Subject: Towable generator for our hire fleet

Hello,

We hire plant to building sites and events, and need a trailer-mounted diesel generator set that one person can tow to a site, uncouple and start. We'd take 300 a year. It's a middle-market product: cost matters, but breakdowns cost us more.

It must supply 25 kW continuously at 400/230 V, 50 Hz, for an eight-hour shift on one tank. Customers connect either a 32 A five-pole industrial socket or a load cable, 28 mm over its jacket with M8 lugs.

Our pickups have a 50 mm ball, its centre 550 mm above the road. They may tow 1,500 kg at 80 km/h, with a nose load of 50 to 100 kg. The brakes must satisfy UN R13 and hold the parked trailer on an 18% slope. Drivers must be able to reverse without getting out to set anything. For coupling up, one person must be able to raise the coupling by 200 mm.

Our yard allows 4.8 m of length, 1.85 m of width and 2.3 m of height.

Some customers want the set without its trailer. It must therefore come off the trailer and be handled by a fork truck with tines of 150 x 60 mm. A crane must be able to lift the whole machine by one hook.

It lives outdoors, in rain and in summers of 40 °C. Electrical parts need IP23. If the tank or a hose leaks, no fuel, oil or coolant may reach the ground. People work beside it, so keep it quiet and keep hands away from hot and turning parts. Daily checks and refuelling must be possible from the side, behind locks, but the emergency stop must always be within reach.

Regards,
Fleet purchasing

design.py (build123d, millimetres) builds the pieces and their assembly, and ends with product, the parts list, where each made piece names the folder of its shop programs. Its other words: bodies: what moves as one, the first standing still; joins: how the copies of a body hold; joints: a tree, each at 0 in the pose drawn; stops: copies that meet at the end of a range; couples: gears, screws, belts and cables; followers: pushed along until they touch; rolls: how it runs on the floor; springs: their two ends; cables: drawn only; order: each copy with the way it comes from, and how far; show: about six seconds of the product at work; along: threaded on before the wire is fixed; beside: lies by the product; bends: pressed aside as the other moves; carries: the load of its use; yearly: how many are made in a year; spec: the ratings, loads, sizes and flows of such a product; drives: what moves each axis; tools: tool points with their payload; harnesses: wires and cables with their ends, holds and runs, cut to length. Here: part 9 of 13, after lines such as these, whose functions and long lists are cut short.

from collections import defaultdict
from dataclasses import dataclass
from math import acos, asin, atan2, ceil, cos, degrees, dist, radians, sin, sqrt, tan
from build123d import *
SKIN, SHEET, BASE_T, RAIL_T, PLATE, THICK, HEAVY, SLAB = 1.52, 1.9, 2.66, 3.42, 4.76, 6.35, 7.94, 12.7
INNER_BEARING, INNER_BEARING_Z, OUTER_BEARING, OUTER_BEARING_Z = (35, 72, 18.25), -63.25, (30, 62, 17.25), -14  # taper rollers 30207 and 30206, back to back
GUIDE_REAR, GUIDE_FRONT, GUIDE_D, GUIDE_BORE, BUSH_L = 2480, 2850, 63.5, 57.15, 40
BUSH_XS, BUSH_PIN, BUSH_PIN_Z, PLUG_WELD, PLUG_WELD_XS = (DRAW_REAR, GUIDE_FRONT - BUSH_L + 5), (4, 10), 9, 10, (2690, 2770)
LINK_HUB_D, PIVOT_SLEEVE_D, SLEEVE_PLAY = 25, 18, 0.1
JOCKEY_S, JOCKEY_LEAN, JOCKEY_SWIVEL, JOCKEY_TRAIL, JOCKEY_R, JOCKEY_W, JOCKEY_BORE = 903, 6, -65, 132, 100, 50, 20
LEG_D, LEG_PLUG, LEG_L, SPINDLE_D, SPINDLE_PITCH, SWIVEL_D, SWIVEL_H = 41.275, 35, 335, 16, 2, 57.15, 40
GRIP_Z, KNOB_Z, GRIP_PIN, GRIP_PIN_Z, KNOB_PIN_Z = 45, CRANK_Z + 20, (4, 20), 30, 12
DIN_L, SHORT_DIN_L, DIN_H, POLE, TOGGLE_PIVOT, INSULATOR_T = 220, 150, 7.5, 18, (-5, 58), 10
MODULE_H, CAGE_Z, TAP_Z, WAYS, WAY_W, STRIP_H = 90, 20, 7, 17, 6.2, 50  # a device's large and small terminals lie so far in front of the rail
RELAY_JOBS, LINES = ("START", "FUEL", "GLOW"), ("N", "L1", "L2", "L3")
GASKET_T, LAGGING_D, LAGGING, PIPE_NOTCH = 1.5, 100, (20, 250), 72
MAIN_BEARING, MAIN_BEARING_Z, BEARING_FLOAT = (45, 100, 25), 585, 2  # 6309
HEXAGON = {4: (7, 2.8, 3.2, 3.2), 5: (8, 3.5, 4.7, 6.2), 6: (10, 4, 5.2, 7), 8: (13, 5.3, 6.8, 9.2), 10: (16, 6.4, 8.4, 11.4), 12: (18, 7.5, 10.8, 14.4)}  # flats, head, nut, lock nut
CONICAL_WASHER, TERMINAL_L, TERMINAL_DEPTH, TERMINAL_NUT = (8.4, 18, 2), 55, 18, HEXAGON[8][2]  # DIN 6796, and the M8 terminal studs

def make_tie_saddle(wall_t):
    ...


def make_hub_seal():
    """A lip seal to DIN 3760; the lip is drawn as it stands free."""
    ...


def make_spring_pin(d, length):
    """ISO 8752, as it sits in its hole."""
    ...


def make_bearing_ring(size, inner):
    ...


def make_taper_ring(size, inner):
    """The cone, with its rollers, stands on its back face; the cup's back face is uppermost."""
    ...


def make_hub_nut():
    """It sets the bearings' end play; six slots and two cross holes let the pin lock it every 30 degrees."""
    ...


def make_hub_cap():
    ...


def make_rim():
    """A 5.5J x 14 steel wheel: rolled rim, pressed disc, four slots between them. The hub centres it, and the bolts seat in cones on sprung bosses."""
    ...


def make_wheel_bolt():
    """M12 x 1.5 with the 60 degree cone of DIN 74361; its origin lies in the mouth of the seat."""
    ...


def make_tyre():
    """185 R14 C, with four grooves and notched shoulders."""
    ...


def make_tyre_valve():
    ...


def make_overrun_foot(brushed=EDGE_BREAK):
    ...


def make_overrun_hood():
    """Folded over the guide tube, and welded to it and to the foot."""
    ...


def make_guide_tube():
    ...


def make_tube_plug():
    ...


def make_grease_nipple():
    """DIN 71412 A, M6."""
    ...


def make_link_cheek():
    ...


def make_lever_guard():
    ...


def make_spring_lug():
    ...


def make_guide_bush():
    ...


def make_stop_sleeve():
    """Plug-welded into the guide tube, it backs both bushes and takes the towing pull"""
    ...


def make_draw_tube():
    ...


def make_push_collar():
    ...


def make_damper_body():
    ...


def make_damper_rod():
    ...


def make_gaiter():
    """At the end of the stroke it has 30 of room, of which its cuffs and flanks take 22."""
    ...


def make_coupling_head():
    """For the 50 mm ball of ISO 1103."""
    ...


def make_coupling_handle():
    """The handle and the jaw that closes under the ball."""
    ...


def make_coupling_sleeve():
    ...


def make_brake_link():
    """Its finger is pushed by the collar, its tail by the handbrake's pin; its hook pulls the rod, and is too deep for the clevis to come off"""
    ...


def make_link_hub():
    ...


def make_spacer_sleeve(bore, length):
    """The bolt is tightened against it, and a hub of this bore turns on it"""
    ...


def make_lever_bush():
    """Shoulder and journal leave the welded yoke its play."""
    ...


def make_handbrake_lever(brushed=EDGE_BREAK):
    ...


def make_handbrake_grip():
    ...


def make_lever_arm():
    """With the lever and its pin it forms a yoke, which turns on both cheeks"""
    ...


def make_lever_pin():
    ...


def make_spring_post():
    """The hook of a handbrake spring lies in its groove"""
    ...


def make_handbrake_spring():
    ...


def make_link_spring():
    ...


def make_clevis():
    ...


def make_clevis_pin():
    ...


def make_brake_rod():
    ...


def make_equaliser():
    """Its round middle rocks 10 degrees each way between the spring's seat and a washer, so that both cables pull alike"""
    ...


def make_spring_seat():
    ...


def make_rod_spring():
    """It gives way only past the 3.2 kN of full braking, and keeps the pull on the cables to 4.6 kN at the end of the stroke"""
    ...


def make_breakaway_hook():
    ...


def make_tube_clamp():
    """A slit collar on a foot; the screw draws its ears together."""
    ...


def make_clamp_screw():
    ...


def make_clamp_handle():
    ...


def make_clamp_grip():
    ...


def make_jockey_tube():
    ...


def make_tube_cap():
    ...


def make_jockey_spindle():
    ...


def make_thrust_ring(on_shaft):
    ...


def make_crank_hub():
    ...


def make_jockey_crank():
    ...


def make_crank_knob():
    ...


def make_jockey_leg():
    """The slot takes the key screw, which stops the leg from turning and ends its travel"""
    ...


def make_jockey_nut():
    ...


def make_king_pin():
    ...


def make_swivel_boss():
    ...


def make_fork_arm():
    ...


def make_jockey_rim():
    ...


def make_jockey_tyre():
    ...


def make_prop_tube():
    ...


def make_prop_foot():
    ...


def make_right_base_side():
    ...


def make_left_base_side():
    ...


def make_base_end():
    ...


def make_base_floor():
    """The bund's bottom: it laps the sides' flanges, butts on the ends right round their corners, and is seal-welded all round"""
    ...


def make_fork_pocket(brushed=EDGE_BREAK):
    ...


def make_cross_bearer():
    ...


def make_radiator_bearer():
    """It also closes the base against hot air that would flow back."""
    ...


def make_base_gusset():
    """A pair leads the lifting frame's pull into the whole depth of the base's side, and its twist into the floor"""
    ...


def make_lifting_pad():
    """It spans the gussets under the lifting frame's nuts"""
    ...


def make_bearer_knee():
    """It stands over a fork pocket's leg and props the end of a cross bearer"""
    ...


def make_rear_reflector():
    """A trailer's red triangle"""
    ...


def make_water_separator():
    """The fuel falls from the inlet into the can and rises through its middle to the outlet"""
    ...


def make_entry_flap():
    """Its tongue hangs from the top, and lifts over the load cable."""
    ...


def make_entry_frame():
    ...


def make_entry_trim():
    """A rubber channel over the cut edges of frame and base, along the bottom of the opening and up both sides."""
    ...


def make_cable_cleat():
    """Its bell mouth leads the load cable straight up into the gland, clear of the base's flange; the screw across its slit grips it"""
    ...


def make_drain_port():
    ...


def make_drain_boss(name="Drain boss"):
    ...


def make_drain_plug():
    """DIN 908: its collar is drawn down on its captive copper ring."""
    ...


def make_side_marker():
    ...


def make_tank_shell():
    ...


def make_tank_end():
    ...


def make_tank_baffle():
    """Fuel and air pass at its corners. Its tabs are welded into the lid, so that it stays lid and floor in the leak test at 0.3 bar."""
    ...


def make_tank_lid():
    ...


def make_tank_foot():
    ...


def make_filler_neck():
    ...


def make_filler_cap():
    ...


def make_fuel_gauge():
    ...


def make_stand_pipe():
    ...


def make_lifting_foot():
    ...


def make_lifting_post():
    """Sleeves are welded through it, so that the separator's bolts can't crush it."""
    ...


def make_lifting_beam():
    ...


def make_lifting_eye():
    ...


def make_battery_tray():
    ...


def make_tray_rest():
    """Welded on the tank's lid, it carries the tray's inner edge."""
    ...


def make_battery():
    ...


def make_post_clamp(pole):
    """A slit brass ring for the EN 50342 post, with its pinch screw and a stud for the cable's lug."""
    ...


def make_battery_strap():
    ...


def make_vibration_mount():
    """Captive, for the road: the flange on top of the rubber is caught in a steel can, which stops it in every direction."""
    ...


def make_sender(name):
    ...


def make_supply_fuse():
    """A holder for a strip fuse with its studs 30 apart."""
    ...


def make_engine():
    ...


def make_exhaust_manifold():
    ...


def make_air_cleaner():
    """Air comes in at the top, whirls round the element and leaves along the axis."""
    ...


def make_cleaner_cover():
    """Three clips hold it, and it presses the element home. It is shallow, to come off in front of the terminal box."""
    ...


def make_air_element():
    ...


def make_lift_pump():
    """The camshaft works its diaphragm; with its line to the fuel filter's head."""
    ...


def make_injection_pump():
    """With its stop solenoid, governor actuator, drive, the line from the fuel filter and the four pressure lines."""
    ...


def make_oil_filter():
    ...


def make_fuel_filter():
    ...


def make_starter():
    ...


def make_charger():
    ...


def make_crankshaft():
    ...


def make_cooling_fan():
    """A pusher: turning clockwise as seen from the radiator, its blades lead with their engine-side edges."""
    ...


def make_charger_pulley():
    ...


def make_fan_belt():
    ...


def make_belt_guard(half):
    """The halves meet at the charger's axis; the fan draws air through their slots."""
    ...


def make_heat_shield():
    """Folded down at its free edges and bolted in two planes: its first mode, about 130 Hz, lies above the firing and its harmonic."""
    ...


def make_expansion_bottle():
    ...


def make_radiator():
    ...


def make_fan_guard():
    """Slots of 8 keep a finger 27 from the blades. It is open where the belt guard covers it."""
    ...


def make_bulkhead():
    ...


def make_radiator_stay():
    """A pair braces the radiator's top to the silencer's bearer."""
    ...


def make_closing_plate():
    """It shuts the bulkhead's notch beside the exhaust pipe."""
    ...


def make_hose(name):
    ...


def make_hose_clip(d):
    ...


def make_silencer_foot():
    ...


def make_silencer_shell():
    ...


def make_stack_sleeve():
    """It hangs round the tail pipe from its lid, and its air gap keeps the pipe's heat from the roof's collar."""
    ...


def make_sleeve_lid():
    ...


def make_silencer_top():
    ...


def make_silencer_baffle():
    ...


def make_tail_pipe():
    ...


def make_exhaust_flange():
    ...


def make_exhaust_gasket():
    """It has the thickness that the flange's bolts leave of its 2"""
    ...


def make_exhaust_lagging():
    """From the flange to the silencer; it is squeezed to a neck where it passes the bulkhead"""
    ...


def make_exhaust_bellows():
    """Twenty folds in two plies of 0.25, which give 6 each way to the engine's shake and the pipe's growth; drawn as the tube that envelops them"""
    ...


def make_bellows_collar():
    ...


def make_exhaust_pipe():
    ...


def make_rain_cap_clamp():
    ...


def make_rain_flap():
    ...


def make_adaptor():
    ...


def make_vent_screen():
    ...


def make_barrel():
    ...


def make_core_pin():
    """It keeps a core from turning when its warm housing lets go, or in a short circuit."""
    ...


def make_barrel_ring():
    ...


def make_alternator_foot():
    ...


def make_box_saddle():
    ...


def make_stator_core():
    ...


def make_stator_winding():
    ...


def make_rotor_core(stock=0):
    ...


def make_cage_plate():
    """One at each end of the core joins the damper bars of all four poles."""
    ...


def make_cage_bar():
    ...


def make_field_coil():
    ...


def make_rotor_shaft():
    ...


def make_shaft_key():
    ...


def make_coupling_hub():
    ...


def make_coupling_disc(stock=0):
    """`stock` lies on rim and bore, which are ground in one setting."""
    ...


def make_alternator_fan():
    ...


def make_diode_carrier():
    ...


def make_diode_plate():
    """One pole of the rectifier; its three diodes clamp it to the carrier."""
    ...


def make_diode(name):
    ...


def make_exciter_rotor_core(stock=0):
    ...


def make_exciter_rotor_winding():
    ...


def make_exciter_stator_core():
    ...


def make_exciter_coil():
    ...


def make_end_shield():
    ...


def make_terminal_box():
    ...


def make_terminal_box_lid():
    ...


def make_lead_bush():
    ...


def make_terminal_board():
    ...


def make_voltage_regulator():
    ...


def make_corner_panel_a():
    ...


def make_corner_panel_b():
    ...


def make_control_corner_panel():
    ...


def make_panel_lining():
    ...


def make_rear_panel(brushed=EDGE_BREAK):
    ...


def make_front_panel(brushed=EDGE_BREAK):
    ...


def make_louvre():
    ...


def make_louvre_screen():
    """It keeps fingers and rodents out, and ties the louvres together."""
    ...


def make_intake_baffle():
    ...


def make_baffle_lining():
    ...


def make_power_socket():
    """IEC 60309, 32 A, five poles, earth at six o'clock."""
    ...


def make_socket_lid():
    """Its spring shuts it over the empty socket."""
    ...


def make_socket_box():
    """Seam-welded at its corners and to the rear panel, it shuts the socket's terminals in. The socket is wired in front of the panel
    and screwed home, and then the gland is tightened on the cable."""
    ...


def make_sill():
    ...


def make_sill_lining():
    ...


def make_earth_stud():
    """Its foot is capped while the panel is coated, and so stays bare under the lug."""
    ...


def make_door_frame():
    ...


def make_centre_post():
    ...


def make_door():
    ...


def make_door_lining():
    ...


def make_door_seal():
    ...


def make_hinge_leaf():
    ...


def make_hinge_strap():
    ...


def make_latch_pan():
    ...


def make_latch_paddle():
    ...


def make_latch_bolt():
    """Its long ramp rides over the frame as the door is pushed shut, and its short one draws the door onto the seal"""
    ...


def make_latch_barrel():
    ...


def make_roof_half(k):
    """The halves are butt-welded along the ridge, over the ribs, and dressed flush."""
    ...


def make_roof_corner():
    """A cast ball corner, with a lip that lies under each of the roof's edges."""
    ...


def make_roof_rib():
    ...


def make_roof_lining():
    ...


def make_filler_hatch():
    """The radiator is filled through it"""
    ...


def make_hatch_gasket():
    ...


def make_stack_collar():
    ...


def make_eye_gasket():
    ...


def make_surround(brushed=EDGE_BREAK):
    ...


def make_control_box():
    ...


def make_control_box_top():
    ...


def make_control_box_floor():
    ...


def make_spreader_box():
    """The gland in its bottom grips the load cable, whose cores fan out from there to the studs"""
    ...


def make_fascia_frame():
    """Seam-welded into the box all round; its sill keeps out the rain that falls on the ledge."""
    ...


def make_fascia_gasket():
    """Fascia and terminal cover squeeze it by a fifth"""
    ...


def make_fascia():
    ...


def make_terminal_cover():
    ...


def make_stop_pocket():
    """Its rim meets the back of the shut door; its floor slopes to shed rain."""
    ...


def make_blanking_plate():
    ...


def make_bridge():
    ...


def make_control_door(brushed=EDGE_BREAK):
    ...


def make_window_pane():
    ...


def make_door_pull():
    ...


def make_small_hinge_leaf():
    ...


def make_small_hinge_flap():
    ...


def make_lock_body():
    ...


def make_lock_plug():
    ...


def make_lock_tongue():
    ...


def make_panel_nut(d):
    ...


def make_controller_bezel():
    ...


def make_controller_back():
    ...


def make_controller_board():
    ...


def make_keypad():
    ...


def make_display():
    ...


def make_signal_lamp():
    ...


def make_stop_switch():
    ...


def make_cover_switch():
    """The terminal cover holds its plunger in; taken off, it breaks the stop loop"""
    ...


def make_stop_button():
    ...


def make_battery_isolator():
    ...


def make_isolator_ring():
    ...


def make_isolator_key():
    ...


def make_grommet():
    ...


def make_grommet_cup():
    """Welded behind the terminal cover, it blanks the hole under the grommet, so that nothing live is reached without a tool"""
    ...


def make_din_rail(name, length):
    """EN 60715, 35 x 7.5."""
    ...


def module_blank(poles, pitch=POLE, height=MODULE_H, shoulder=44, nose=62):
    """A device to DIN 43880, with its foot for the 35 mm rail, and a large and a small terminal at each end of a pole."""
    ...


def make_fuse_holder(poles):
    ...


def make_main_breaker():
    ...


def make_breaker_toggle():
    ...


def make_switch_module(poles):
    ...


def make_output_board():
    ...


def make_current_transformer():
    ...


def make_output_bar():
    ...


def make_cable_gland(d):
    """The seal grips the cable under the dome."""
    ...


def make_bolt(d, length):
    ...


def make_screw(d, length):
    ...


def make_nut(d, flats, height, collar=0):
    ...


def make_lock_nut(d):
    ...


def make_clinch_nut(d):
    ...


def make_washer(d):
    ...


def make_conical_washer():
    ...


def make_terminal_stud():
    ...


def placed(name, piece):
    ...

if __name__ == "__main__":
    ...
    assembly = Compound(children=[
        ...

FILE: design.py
        *placed("Bearing 30207 inner ring", make_taper_ring(INNER_BEARING, True)),  # Bearing 30207 inner ring
        *placed("Bearing 30207 outer ring", make_taper_ring(INNER_BEARING, False)),  # Bearing 30207 outer ring
        *placed("Bearing 30206 inner ring", make_taper_ring(OUTER_BEARING, True)),  # Bearing 30206 inner ring
        *placed("Bearing 30206 outer ring", make_taper_ring(OUTER_BEARING, False)),  # Bearing 30206 outer ring
        *placed("Hub seal", make_hub_seal()),  # Hub seal
        *placed("Hub nut", make_hub_nut()),  # Hub nut
        *placed("Hub pin", make_spring_pin(4, 36)),  # Hub pin
        *placed("Hub cap", make_hub_cap()),  # Hub cap
        *placed("Rim", make_rim()),  # Rim
        *placed("Wheel bolt", make_wheel_bolt()),  # Wheel bolt
        *placed("Tyre", make_tyre()),  # Tyre
        *placed("Tyre valve", make_tyre_valve()),  # Tyre valve
        *placed("Overrun foot", make_overrun_foot()),  # Overrun foot
        *placed("Overrun hood", make_overrun_hood()),  # Overrun hood
        *placed("Guide tube", make_guide_tube()),  # Guide tube
        *placed("Tube plug", make_tube_plug()),  # Tube plug
        *placed("Grease nipple", make_grease_nipple()),  # Grease nipple
        *placed("Link cheek", make_link_cheek()),  # Link cheek
        *placed("Lever guard", make_lever_guard()),  # Lever guard
        *placed("Spring lug", make_spring_lug()),  # Spring lug
        *placed("Guide bush", make_guide_bush()),  # Guide bush
        *placed("Stop sleeve", make_stop_sleeve()),  # Stop sleeve
        *placed("Bush pin", make_spring_pin(*BUSH_PIN)),  # Bush pin
        *placed("Draw tube", make_draw_tube()),  # Draw tube
        *placed("Push collar", make_push_collar()),  # Push collar
        *placed("Damper body", make_damper_body()),  # Damper body
        *placed("Damper rod", make_damper_rod()),  # Damper rod
        *placed("Gaiter", make_gaiter()),  # Gaiter
        *placed("Coupling head", make_coupling_head()),  # Coupling head
        *placed("Coupling handle", make_coupling_handle()),  # Coupling handle
        *placed("Coupling sleeve", make_coupling_sleeve()),  # Coupling sleeve
        *placed("Brake link", make_brake_link()),  # Brake link
        *placed("Link hub", make_link_hub()),  # Link hub
        *placed("Pivot sleeve", make_spacer_sleeve(PIVOT_SLEEVE_D, GUIDE_D)),  # Pivot sleeve
        *placed("Lever bush", make_lever_bush()),  # Lever bush
        *placed("Lever arm", make_lever_arm()),  # Lever arm
        *placed("Handbrake lever", make_handbrake_lever()),  # Handbrake lever
        *placed("Handbrake grip", make_handbrake_grip()),  # Handbrake grip
        *placed("Lever pin", make_lever_pin()),  # Lever pin
        *placed("Spring post", make_spring_post()),  # Spring post
        *placed("Handbrake spring", make_handbrake_spring()),  # Handbrake spring
        *placed("Link spring", make_link_spring()),  # Link spring
        *placed("Clevis", make_clevis()),  # Clevis
        *placed("Clevis pin", make_clevis_pin()),  # Clevis pin
        *placed("Clevis cotter", make_spring_pin(2, 18)),  # Clevis cotter
        *placed("Brake rod", make_brake_rod()),  # Brake rod
        *placed("Equaliser", make_equaliser()),  # Equaliser
        *placed("Rod spring", make_rod_spring()),  # Rod spring
        *placed("Spring seat", make_spring_seat()),  # Spring seat
        *placed("Breakaway hook", make_breakaway_hook()),  # Breakaway hook
        *placed("Tube clamp", make_tube_clamp()),  # Tube clamp
        *placed("Clamp screw", make_clamp_screw()),  # Clamp screw
        *placed("Clamp handle", make_clamp_handle()),  # Clamp handle
        *placed("Clamp grip", make_clamp_grip()),  # Clamp grip
        *placed("Jockey tube", make_jockey_tube()),  # Jockey tube
        *placed("Jockey spindle", make_jockey_spindle()),  # Jockey spindle
        *placed("Crank hub", make_crank_hub()),  # Crank hub
        *placed("Jockey crank", make_jockey_crank()),  # Jockey crank
        *placed("Tube cap", make_tube_cap()),  # Tube cap
        *placed("Crank pin", make_spring_pin(*GRIP_PIN)),  # Crank pin
        *placed("Thrust bearing shaft ring", make_thrust_ring(True)),  # Thrust bearing shaft ring
        *placed("Thrust bearing housing ring", make_thrust_ring(False)),  # Thrust bearing housing ring
        *placed("Crank knob", make_crank_knob()),  # Crank knob
        *placed("Jockey leg", make_jockey_leg()),  # Jockey leg
        *placed("Jockey nut", make_jockey_nut()),  # Jockey nut
        *placed("King pin", make_king_pin()),  # King pin
        *placed("Swivel boss", make_swivel_boss()),  # Swivel boss
        *placed("Fork arm", make_fork_arm()),  # Fork arm
        *placed("Jockey rim", make_jockey_rim()),  # Jockey rim
        *placed("Axle sleeve", make_spacer_sleeve(JOCKEY_BORE, SWIVEL_D)),  # Axle sleeve
        *placed("Jockey tyre", make_jockey_tyre()),  # Jockey tyre
        *placed("Prop tube", make_prop_tube()),  # Prop tube
        *placed("Prop foot", make_prop_foot()),  # Prop foot
        *placed("Right base side", make_right_base_side()),  # Right base side
        *placed("Left base side", make_left_base_side()),  # Left base side
        *placed("Base end", make_base_end()),  # Base end
        *placed("Base floor", make_base_floor()),  # Base floor
        *placed("Fork pocket", make_fork_pocket()),  # Fork pocket
        *placed("Cross bearer", make_cross_bearer()),  # Cross bearer
        *placed("Radiator bearer", make_radiator_bearer()),  # Radiator bearer
        *placed("Base gusset", make_base_gusset()),  # Base gusset
        *placed("Lifting pad", make_lifting_pad()),  # Lifting pad
        *placed("Bearer knee", make_bearer_knee()),  # Bearer knee
        *placed("Entry flap", make_entry_flap()),  # Entry flap
        *placed("Entry frame", make_entry_frame()),  # Entry frame
        *placed("Entry trim", make_entry_trim()),  # Entry trim
        *placed("Cable cleat", make_cable_cleat()),  # Cable cleat
        *placed("Drain port", make_drain_port()),  # Drain port
        *placed("Drain nut", make_nut(24, 36, 12)),  # Drain nut
        *placed("Drain plug", make_drain_plug()),  # Drain plug
        *placed("Side marker", make_side_marker()),  # Side marker
        *placed("Rear reflector", make_rear_reflector()),  # Rear reflector
        *placed("Tank shell", make_tank_shell()),  # Tank shell
        *placed("Tank end", make_tank_end()),  # Tank end
        *placed("Tank baffle", make_tank_baffle()),  # Tank baffle
        *placed("Tank lid", make_tank_lid()),  # Tank lid
        *placed("Tank foot", make_tank_foot()),  # Tank foot
        *placed("Filler neck", make_filler_neck()),  # Filler neck
        *placed("Filler cap", make_filler_cap()),  # Filler cap
        *placed("Fuel gauge", make_fuel_gauge()),  # Fuel gauge
        *placed("Stand pipe", make_stand_pipe()),  # Stand pipe
        *placed("Drain boss", make_drain_boss()),  # Drain boss
        *placed("Water separator", make_water_separator()),  # Water separator
        *placed("Lifting foot", make_lifting_foot()),  # Lifting foot
        *placed("Lifting post", make_lifting_post()),  # Lifting post
        *placed("Lifting beam", make_lifting_beam()),  # Lifting beam
        *placed("Lifting eye", make_lifting_eye()),  # Lifting eye
        *placed("Battery tray", make_battery_tray()),  # Battery tray
        *placed("Tray rest", make_tray_rest()),  # Tray rest
        *placed("Battery", make_battery()),  # Battery
        *placed("Battery strap", make_battery_strap()),  # Battery strap
        *placed("Plus clamp", make_post_clamp("Plus")),  # Plus clamp
        *placed("Minus clamp", make_post_clamp("Minus")),  # Minus clamp
        *placed("Heavy tie saddle", make_tie_saddle(RAIL_T)),  # Heavy tie saddle
        *placed("Vibration mount", make_vibration_mount()),  # Vibration mount
        *placed("Engine", make_engine()),  # Engine
        *placed("Exhaust manifold", make_exhaust_manifold()),  # Exhaust manifold
        *placed("Lift pump", make_lift_pump()),  # Lift pump
        *placed("Injection pump", make_injection_pump()),  # Injection pump
        *placed("Oil filter", make_oil_filter()),  # Oil filter
        *placed("Fuel filter", make_fuel_filter()),  # Fuel filter
        *placed("Starter", make_starter()),  # Starter
        *placed("Charger", make_charger()),  # Charger
        *placed("Air cleaner", make_air_cleaner()),  # Air cleaner
        *placed("Cleaner cover", make_cleaner_cover()),  # Cleaner cover
        *placed("Air element", make_air_element()),  # Air element
        *placed("Crankshaft", make_crankshaft()),  # Crankshaft
        *placed("Oil sender", make_sender("Oil sender")),  # Oil sender
        *placed("Heat sender", make_sender("Heat sender")),  # Heat sender
        *placed("Speed pickup", make_sender("Speed pickup")),  # Speed pickup
        *placed("Intake heater", make_sender("Intake heater")),  # Intake heater
        *placed("Supply fuse", make_supply_fuse()),  # Supply fuse
        *placed("Cooling fan", make_cooling_fan()),  # Cooling fan
        *placed("Charger pulley", make_charger_pulley()),  # Charger pulley
        *placed("Fan belt", make_fan_belt()),  # Fan belt
        *placed("Lower belt guard", make_belt_guard("Lower")),  # Lower belt guard
        *placed("Upper belt guard", make_belt_guard("Upper")),  # Upper belt guard
        *placed("Heat shield", make_heat_shield()),  # Heat shield
        *placed("Expansion bottle", make_expansion_bottle()),  # Expansion bottle
        *placed("Radiator", make_radiator()),  # Radiator
        *placed("Fan guard", make_fan_guard()),  # Fan guard
        *placed("Bulkhead", make_bulkhead()),  # Bulkhead
        *placed("Radiator stay", make_radiator_stay()),  # Radiator stay

        *placed("Top hose", make_hose("Top hose")),  # Top hose
        *placed("Bottom hose", make_hose("Bottom hose")),  # Bottom hose
        *placed("Oil drain hose", make_hose("Oil drain hose")),  # Oil drain hose
        *placed("Coolant drain hose", make_hose("Coolant drain hose")),  # Coolant drain hose
        *placed("Overflow hose", make_hose("Overflow hose")),  # Overflow hose
        *placed("Suction hose", make_hose("Suction hose")),  # Suction hose
        *placed("Feed hose", make_hose("Feed hose")),  # Feed hose
        *placed("Return hose", make_hose("Return hose")),  # Return hose
        *placed("Hose clip 42", make_hose_clip(42)),  # Hose clip 42
        *placed("Hose clip 18", make_hose_clip(18)),  # Hose clip 18
        *placed("Hose clip 16", make_hose_clip(16)),  # Hose clip 16
        *placed("Silencer foot", make_silencer_foot()),  # Silencer foot
        *placed("Condensate boss", make_drain_boss("Condensate boss")),  # Condensate boss
        *placed("Silencer shell", make_silencer_shell()),  # Silencer shell
        *placed("Silencer top", make_silencer_top()),  # Silencer top
        *placed("Silencer baffle", make_silencer_baffle()),  # Silencer baffle
        *placed("Tail pipe", make_tail_pipe()),  # Tail pipe
        *placed("Stack sleeve", make_stack_sleeve()),  # Stack sleeve
        *placed("Sleeve lid", make_sleeve_lid()),  # Sleeve lid
        *placed("Exhaust flange", make_exhaust_flange()),  # Exhaust flange
        *placed("Exhaust bellows", make_exhaust_bellows()),  # Exhaust bellows
        *placed("Exhaust pipe", make_exhaust_pipe()),  # Exhaust pipe
        *placed("Bellows collar", make_bellows_collar()),  # Bellows collar
        *placed("Exhaust gasket", make_exhaust_gasket()),  # Exhaust gasket
        *placed("Exhaust lagging", make_exhaust_lagging()),  # Exhaust lagging
        *placed("Lagging clip", make_hose_clip(LAGGING_D)),  # Lagging clip
        *placed("Closing plate", make_closing_plate()),  # Closing plate
        *placed("Rain cap clamp", make_rain_cap_clamp()),  # Rain cap clamp
        *placed("Rain flap", make_rain_flap()),  # Rain flap
        *placed("Adaptor", make_adaptor()),  # Adaptor
        *placed("Vent screen", make_vent_screen()),  # Vent screen
        *placed("Barrel", make_barrel()),  # Barrel
        *placed("Barrel ring", make_barrel_ring()),  # Barrel ring
        *placed("Alternator foot", make_alternator_foot()),  # Alternator foot
        *placed("Box saddle", make_box_saddle()),  # Box saddle
        *placed("Stator core", make_stator_core()),  # Stator core
        *placed("Stator winding", make_stator_winding()),  # Stator winding
        *placed("Rotor core", make_rotor_core()),  # Rotor core
        *placed("Cage plate", make_cage_plate()),  # Cage plate
        *placed("Cage bar", make_cage_bar()),  # Cage bar
        *placed("Field coil", make_field_coil()),  # Field coil
        *placed("Rotor shaft", make_rotor_shaft()),  # Rotor shaft
        *placed("Coupling hub", make_coupling_hub()),  # Coupling hub
        *placed("Shaft key", make_shaft_key()),  # Shaft key
        *placed("Coupling disc", make_coupling_disc()),  # Coupling disc
        *placed("Alternator fan", make_alternator_fan()),  # Alternator fan
        *placed("Diode carrier", make_diode_carrier()),  # Diode carrier
        *placed("Diode plate", make_diode_plate()),  # Diode plate
        *placed("Forward diode", make_diode("Forward diode")),  # Forward diode
        *placed("Reverse diode", make_diode("Reverse diode")),  # Reverse diode
        *placed("Exciter rotor core", make_exciter_rotor_core()),  # Exciter rotor core
        *placed("Exciter rotor winding", make_exciter_rotor_winding()),  # Exciter rotor winding
        *placed("Exciter stator core", make_exciter_stator_core()),  # Exciter stator core
        *placed("Exciter coil", make_exciter_coil()),  # Exciter coil
        *placed("Bearing 6309 inner ring", make_bearing_ring(MAIN_BEARING, True)),  # Bearing 6309 inner ring
        *placed("Bearing 6309 outer ring", make_bearing_ring(MAIN_BEARING, False)),  # Bearing 6309 outer ring
        *placed("End shield", make_end_shield()),  # End shield
        *placed("Core pin", make_core_pin()),  # Core pin
        *placed("Terminal box", make_terminal_box()),  # Terminal box
        *placed("Terminal box lid", make_terminal_box_lid()),  # Terminal box lid
        *placed("Terminal board", make_terminal_board()),  # Terminal board
        *placed("Voltage regulator", make_voltage_regulator()),  # Voltage regulator
        *placed("Lead bush", make_lead_bush()),  # Lead bush
        *placed("Control corner panel", make_control_corner_panel()),  # Control corner panel
        *placed("Corner panel A", make_corner_panel_a()),  # Corner panel A
        *placed("Corner panel B", make_corner_panel_b()),  # Corner panel B
        *placed("Panel lining", make_panel_lining()),  # Panel lining
        *placed("Rear panel", make_rear_panel()),  # Rear panel
        *placed("Front panel", make_front_panel()),  # Front panel
        *placed("Louvre", make_louvre()),  # Louvre
        *placed("Louvre screen", make_louvre_screen()),  # Louvre screen
        *placed("Intake baffle", make_intake_baffle()),  # Intake baffle
        *placed("Baffle lining", make_baffle_lining()),  # Baffle lining
        *placed("Power socket", make_power_socket()),  # Power socket
        *placed("Socket lid", make_socket_lid()),  # Socket lid
        *placed("Socket box", make_socket_box()),  # Socket box
        *placed("Sill", make_sill()),  # Sill
        *placed("Sill lining", make_sill_lining()),  # Sill lining
        *placed("Door frame", make_door_frame()),  # Door frame
        *placed("Centre post", make_centre_post()),  # Centre post
        *placed("Door", make_door()),  # Door
        *placed("Door lining", make_door_lining()),  # Door lining
        *placed("Door seal", make_door_seal()),  # Door seal
        *placed("Hinge leaf", make_hinge_leaf()),  # Hinge leaf
        *placed("Hinge strap", make_hinge_strap()),  # Hinge strap
        *placed("Latch pan", make_latch_pan()),  # Latch pan
        *placed("Latch paddle", make_latch_paddle()),  # Latch paddle
        *placed("Latch bolt", make_latch_bolt()),  # Latch bolt
        *placed("Latch barrel", make_latch_barrel()),  # Latch barrel
        *placed("Right roof half", make_roof_half(0)),  # Right roof half
        *placed("Left roof half", make_roof_half(1)),  # Left roof half
        *placed("Roof lining", make_roof_lining()),  # Roof lining
        *placed("Roof corner", make_roof_corner()),  # Roof corner
        *placed("Roof rib", make_roof_rib()),  # Roof rib
        *placed("Stack collar", make_stack_collar()),  # Stack collar
        *placed("Eye gasket", make_eye_gasket()),  # Eye gasket
        *placed("Hatch gasket", make_hatch_gasket()),  # Hatch gasket
        *placed("Filler hatch", make_filler_hatch()),  # Filler hatch
        *placed("Earth stud", make_earth_stud()),  # Earth stud
        *placed("Surround", make_surround()),  # Surround
        *placed("Control box", make_control_box()),  # Control box
        *placed("Control box top", make_control_box_top()),  # Control box top
        *placed("Control box floor", make_control_box_floor()),  # Control box floor
        *placed("Spreader box", make_spreader_box()),  # Spreader box
        *placed("Fascia frame", make_fascia_frame()),  # Fascia frame
        *placed("Fascia gasket", make_fascia_gasket()),  # Fascia gasket
        *placed("Fascia", make_fascia()),  # Fascia
        *placed("Terminal cover", make_terminal_cover()),  # Terminal cover
        *placed("Stop pocket", make_stop_pocket()),  # Stop pocket
        *placed("Blanking plate", make_blanking_plate()),  # Blanking plate
        *placed("Bridge", make_bridge()),  # Bridge
        *placed("Control door", make_control_door()),  # Control door
        *placed("Window pane", make_window_pane()),  # Window pane
        *placed("Door pull", make_door_pull()),  # Door pull
        *placed("Small hinge leaf", make_small_hinge_leaf()),  # Small hinge leaf
        *placed("Small hinge flap", make_small_hinge_flap()),  # Small hinge flap
        *placed("Lock body", make_lock_body()),  # Lock body
        *placed("Lock plug", make_lock_plug()),  # Lock plug
        *placed("Lock tongue", make_lock_tongue()),  # Lock tongue
        *placed("Panel nut M16", make_panel_nut(16)),  # Panel nut M16
        *placed("Controller bezel", make_controller_bezel()),  # Controller bezel
        *placed("Controller back", make_controller_back()),  # Controller back
        *placed("Controller board", make_controller_board()),  # Controller board
        *placed("Keypad", make_keypad()),  # Keypad
        *placed("Display", make_display()),  # Display
        *placed("Signal lamp", make_signal_lamp()),  # Signal lamp
        *placed("Stop switch", make_stop_switch()),  # Stop switch
        *placed("Stop button", make_stop_button()),  # Stop button
        *placed("Battery isolator", make_battery_isolator()),  # Battery isolator
        *placed("Isolator key", make_isolator_key()),  # Isolator key
        *placed("Panel nut M22", make_panel_nut(22)),  # Panel nut M22
        *placed("Isolator ring", make_isolator_ring()),  # Isolator ring
        *placed("Grommet", make_grommet()),  # Grommet
        *placed("Grommet cup", make_grommet_cup()),  # Grommet cup
        *placed("Tie saddle", make_tie_saddle(SKIN)),  # Tie saddle
        *placed("DIN rail", make_din_rail("DIN rail", DIN_L)),  # DIN rail
        *placed("Main breaker", make_main_breaker()),  # Main breaker
        *placed("Breaker toggle", make_breaker_toggle()),  # Breaker toggle
        *placed("Residual current device", make_switch_module(4)),  # Residual current device
        *placed("Socket breaker", make_switch_module(4)),  # Socket breaker
        *placed("Sensing fuses", make_fuse_holder(4)),  # Sensing fuses
        *placed("Control fuse", make_fuse_holder(1)),  # Control fuse
        *placed("Relay block", module_blank(len(RELAY_JOBS))),  # Relay block
        *placed("Cover switch", make_cover_switch()),  # Cover switch
        *placed("Short DIN rail", make_din_rail("Short DIN rail", SHORT_DIN_L)),  # Short DIN rail
        *placed("Terminal strip", module_blank(WAYS, WAY_W, STRIP_H, 34, 40)),  # Terminal strip
        *placed("Output board", make_output_board()),  # Output board
        *placed("Output bar", make_output_bar()),  # Output bar
        *placed("Current transformer", make_current_transformer()),  # Current transformer
        *placed("Cable gland M20", make_cable_gland(20)),  # Cable gland M20
        *placed("Cable gland M25", make_cable_gland(25)),  # Cable gland M25
        *placed("Cable gland M32", make_cable_gland(32)),  # Cable gland M32
        *placed("Cable gland M40", make_cable_gland(40)),  # Cable gland M40
        *placed("Panel nut M20", make_panel_nut(20)),  # Panel nut M20
        *placed("Panel nut M25", make_panel_nut(25)),  # Panel nut M25
        *placed("Panel nut M32", make_panel_nut(32)),  # Panel nut M32
        *placed("Panel nut M40", make_panel_nut(40)),  # Panel nut M40
        *placed("Bolt M8x20", make_bolt(8, 20)),  # Bolt M8x20
        *placed("Lock nut M8", make_lock_nut(8)),  # Lock nut M8
        *placed("Washer M10", make_washer(10)),  # Washer M10
        *placed("Lock nut M10", make_lock_nut(10)),  # Lock nut M10
        *placed("Bolt M10x20", make_bolt(10, 20)),  # Bolt M10x20
        *placed("Bolt M10x70", make_bolt(10, 70)),  # Bolt M10x70
        *placed("Bolt M10x130", make_bolt(10, 130)),  # Bolt M10x130
        *placed("Bolt M10x120", make_bolt(10, 120)),  # Bolt M10x120
        *placed("Lock nut M5", make_lock_nut(5)),  # Lock nut M5
        *placed("Screw M6x16", make_screw(6, 16)),  # Screw M6x16
        *placed("Lock nut M6", make_lock_nut(6)),  # Lock nut M6
        *placed("Lock nut M12", make_lock_nut(12)),  # Lock nut M12
        *placed("Bolt M12x20", make_bolt(12, 20)),  # Bolt M12x20
        *placed("Bolt M10x90", make_bolt(10, 90)),  # Bolt M10x90
        *placed("Bolt M12x130", make_bolt(12, 130)),  # Bolt M12x130
        *placed("Bolt M12x75", make_bolt(12, 75)),  # Bolt M12x75
        *placed("Screw M6x6", make_screw(6, 6)),  # Screw M6x6
        *placed("Bolt M12x85", make_bolt(12, 85)),  # Bolt M12x85
        *placed("Washer M8", make_washer(8)),  # Washer M8
        *placed("Screw M10x25", make_screw(10, 25)),  # Screw M10x25
        *placed("Bolt M12x45", make_bolt(12, 45)),  # Bolt M12x45
        *placed("Bolt M6x12", make_bolt(6, 12)),  # Bolt M6x12
        *placed("Clinch nut M6", make_clinch_nut(6)),  # Clinch nut M6
        *placed("Bolt M10x30", make_bolt(10, 30)),  # Bolt M10x30
        *placed("Bolt M12x30", make_bolt(12, 30)),  # Bolt M12x30
        *placed("Screw M5x45", make_screw(5, 45)),  # Screw M5x45
        *placed("Brass bolt M8x20", make_bolt(8, 20)),  # Brass bolt M8x20
        *placed("Screw M5x12", make_screw(5, 12)),  # Screw M5x12
        *placed("Clinch nut M5", make_clinch_nut(5)),  # Clinch nut M5
        *placed("Clinch nut M8", make_clinch_nut(8)),  # Clinch nut M8
        *placed("Tapping screw 2.9x9.5", make_screw(2.9, 9.5)),  # Tapping screw 2.9x9.5
        *placed("Tapping screw 2.9x13", make_screw(2.9, 13)),  # Tapping screw 2.9x13
        *placed("Screw M5x20", make_screw(5, 20)),  # Screw M5x20
        *placed("Terminal stud", make_terminal_stud()),  # Terminal stud
        *placed("Terminal nut", make_nut(8, HEXAGON[8][0], TERMINAL_NUT)),  # Terminal nut
        *placed("Conical washer", make_conical_washer()),  # Conical washer
    ])

# ================================================================ product
YELLOW, BLACK, GREY, ZINC, ENGINE_BLUE = "#c4ad08 paint", "#26272b paint", "#4b535e paint", "zinc steel", "#2f5570 paint"
S235, S355, DC01, TURNING, STAINLESS = "mild steel S235", "structural steel S355", "steel DC01", "free-cutting steel 11SMnPb30", "stainless steel 304"
CORE_STEEL, BLACK_PLASTIC, RUBBER, PALE_PLASTIC = "electrical steel M400-50A", "black plastic", "black rubber", "light grey plastic"


def made(material, finish, *names):
    return {name: {"folder": name.lower().replace(" ", "_"), "material": material, "finish": finish} for name in names}


def bought(unit, material, *parts):
    """Each part of the unit is a name, a finish and its grams."""
    return {name: {"bought": unit, "material": material, "finish": finish, "grams": grams} for name, finish, grams in parts}


def standard(name):
    kind, _, size = name.rpartition(" ")
    norm = {"Bolt": "ISO4017", "Brass bolt": "ISO4017", "Screw": "ISO7380", "Tapping screw": "TAPPING", "Lock nut": "ISO7040", "Clinch nut": "CLINCH", "Washer": "ISO7089"}.get(kind)
    return norm and {"bought": f"{norm} {size}", **({"material": "brass C360", "finish": "brass"} if "Brass" in kind else {})}


DIESEL = "diesel engine, four cylinders, 3.3 L, 34 kW at 1500 rpm, SAE 3 / 11.5, with 12 V starter and charger"
ENGINE_PARTS = {
    **bought(DIESEL, "cast iron", ("Engine", ENGINE_BLUE, 162000), ("Crankshaft", "steel", 52000), ("Exhaust manifold", "#5a4a42 paint", 7000), ("Starter", BLACK, 5500), ("Charger pulley", "steel", 900)),
    **bought(DIESEL, "aluminium A380", ("Lift pump", "aluminium", 500), ("Injection pump", "aluminium", 7500), ("Charger", "aluminium", 3300)),
    **bought(DIESEL, DC01, ("Oil filter", "white paint", 1000), ("Fuel filter", "white paint", 800)),
    **bought(DIESEL, "PA6-GF30", ("Air cleaner", BLACK_PLASTIC, 1140), ("Cleaner cover", BLACK_PLASTIC, 400), ("Cooling fan", BLACK_PLASTIC, 2400)),
    **bought(DIESEL, "card", ("Air element", "#e0b070 plastic", 450)),
}
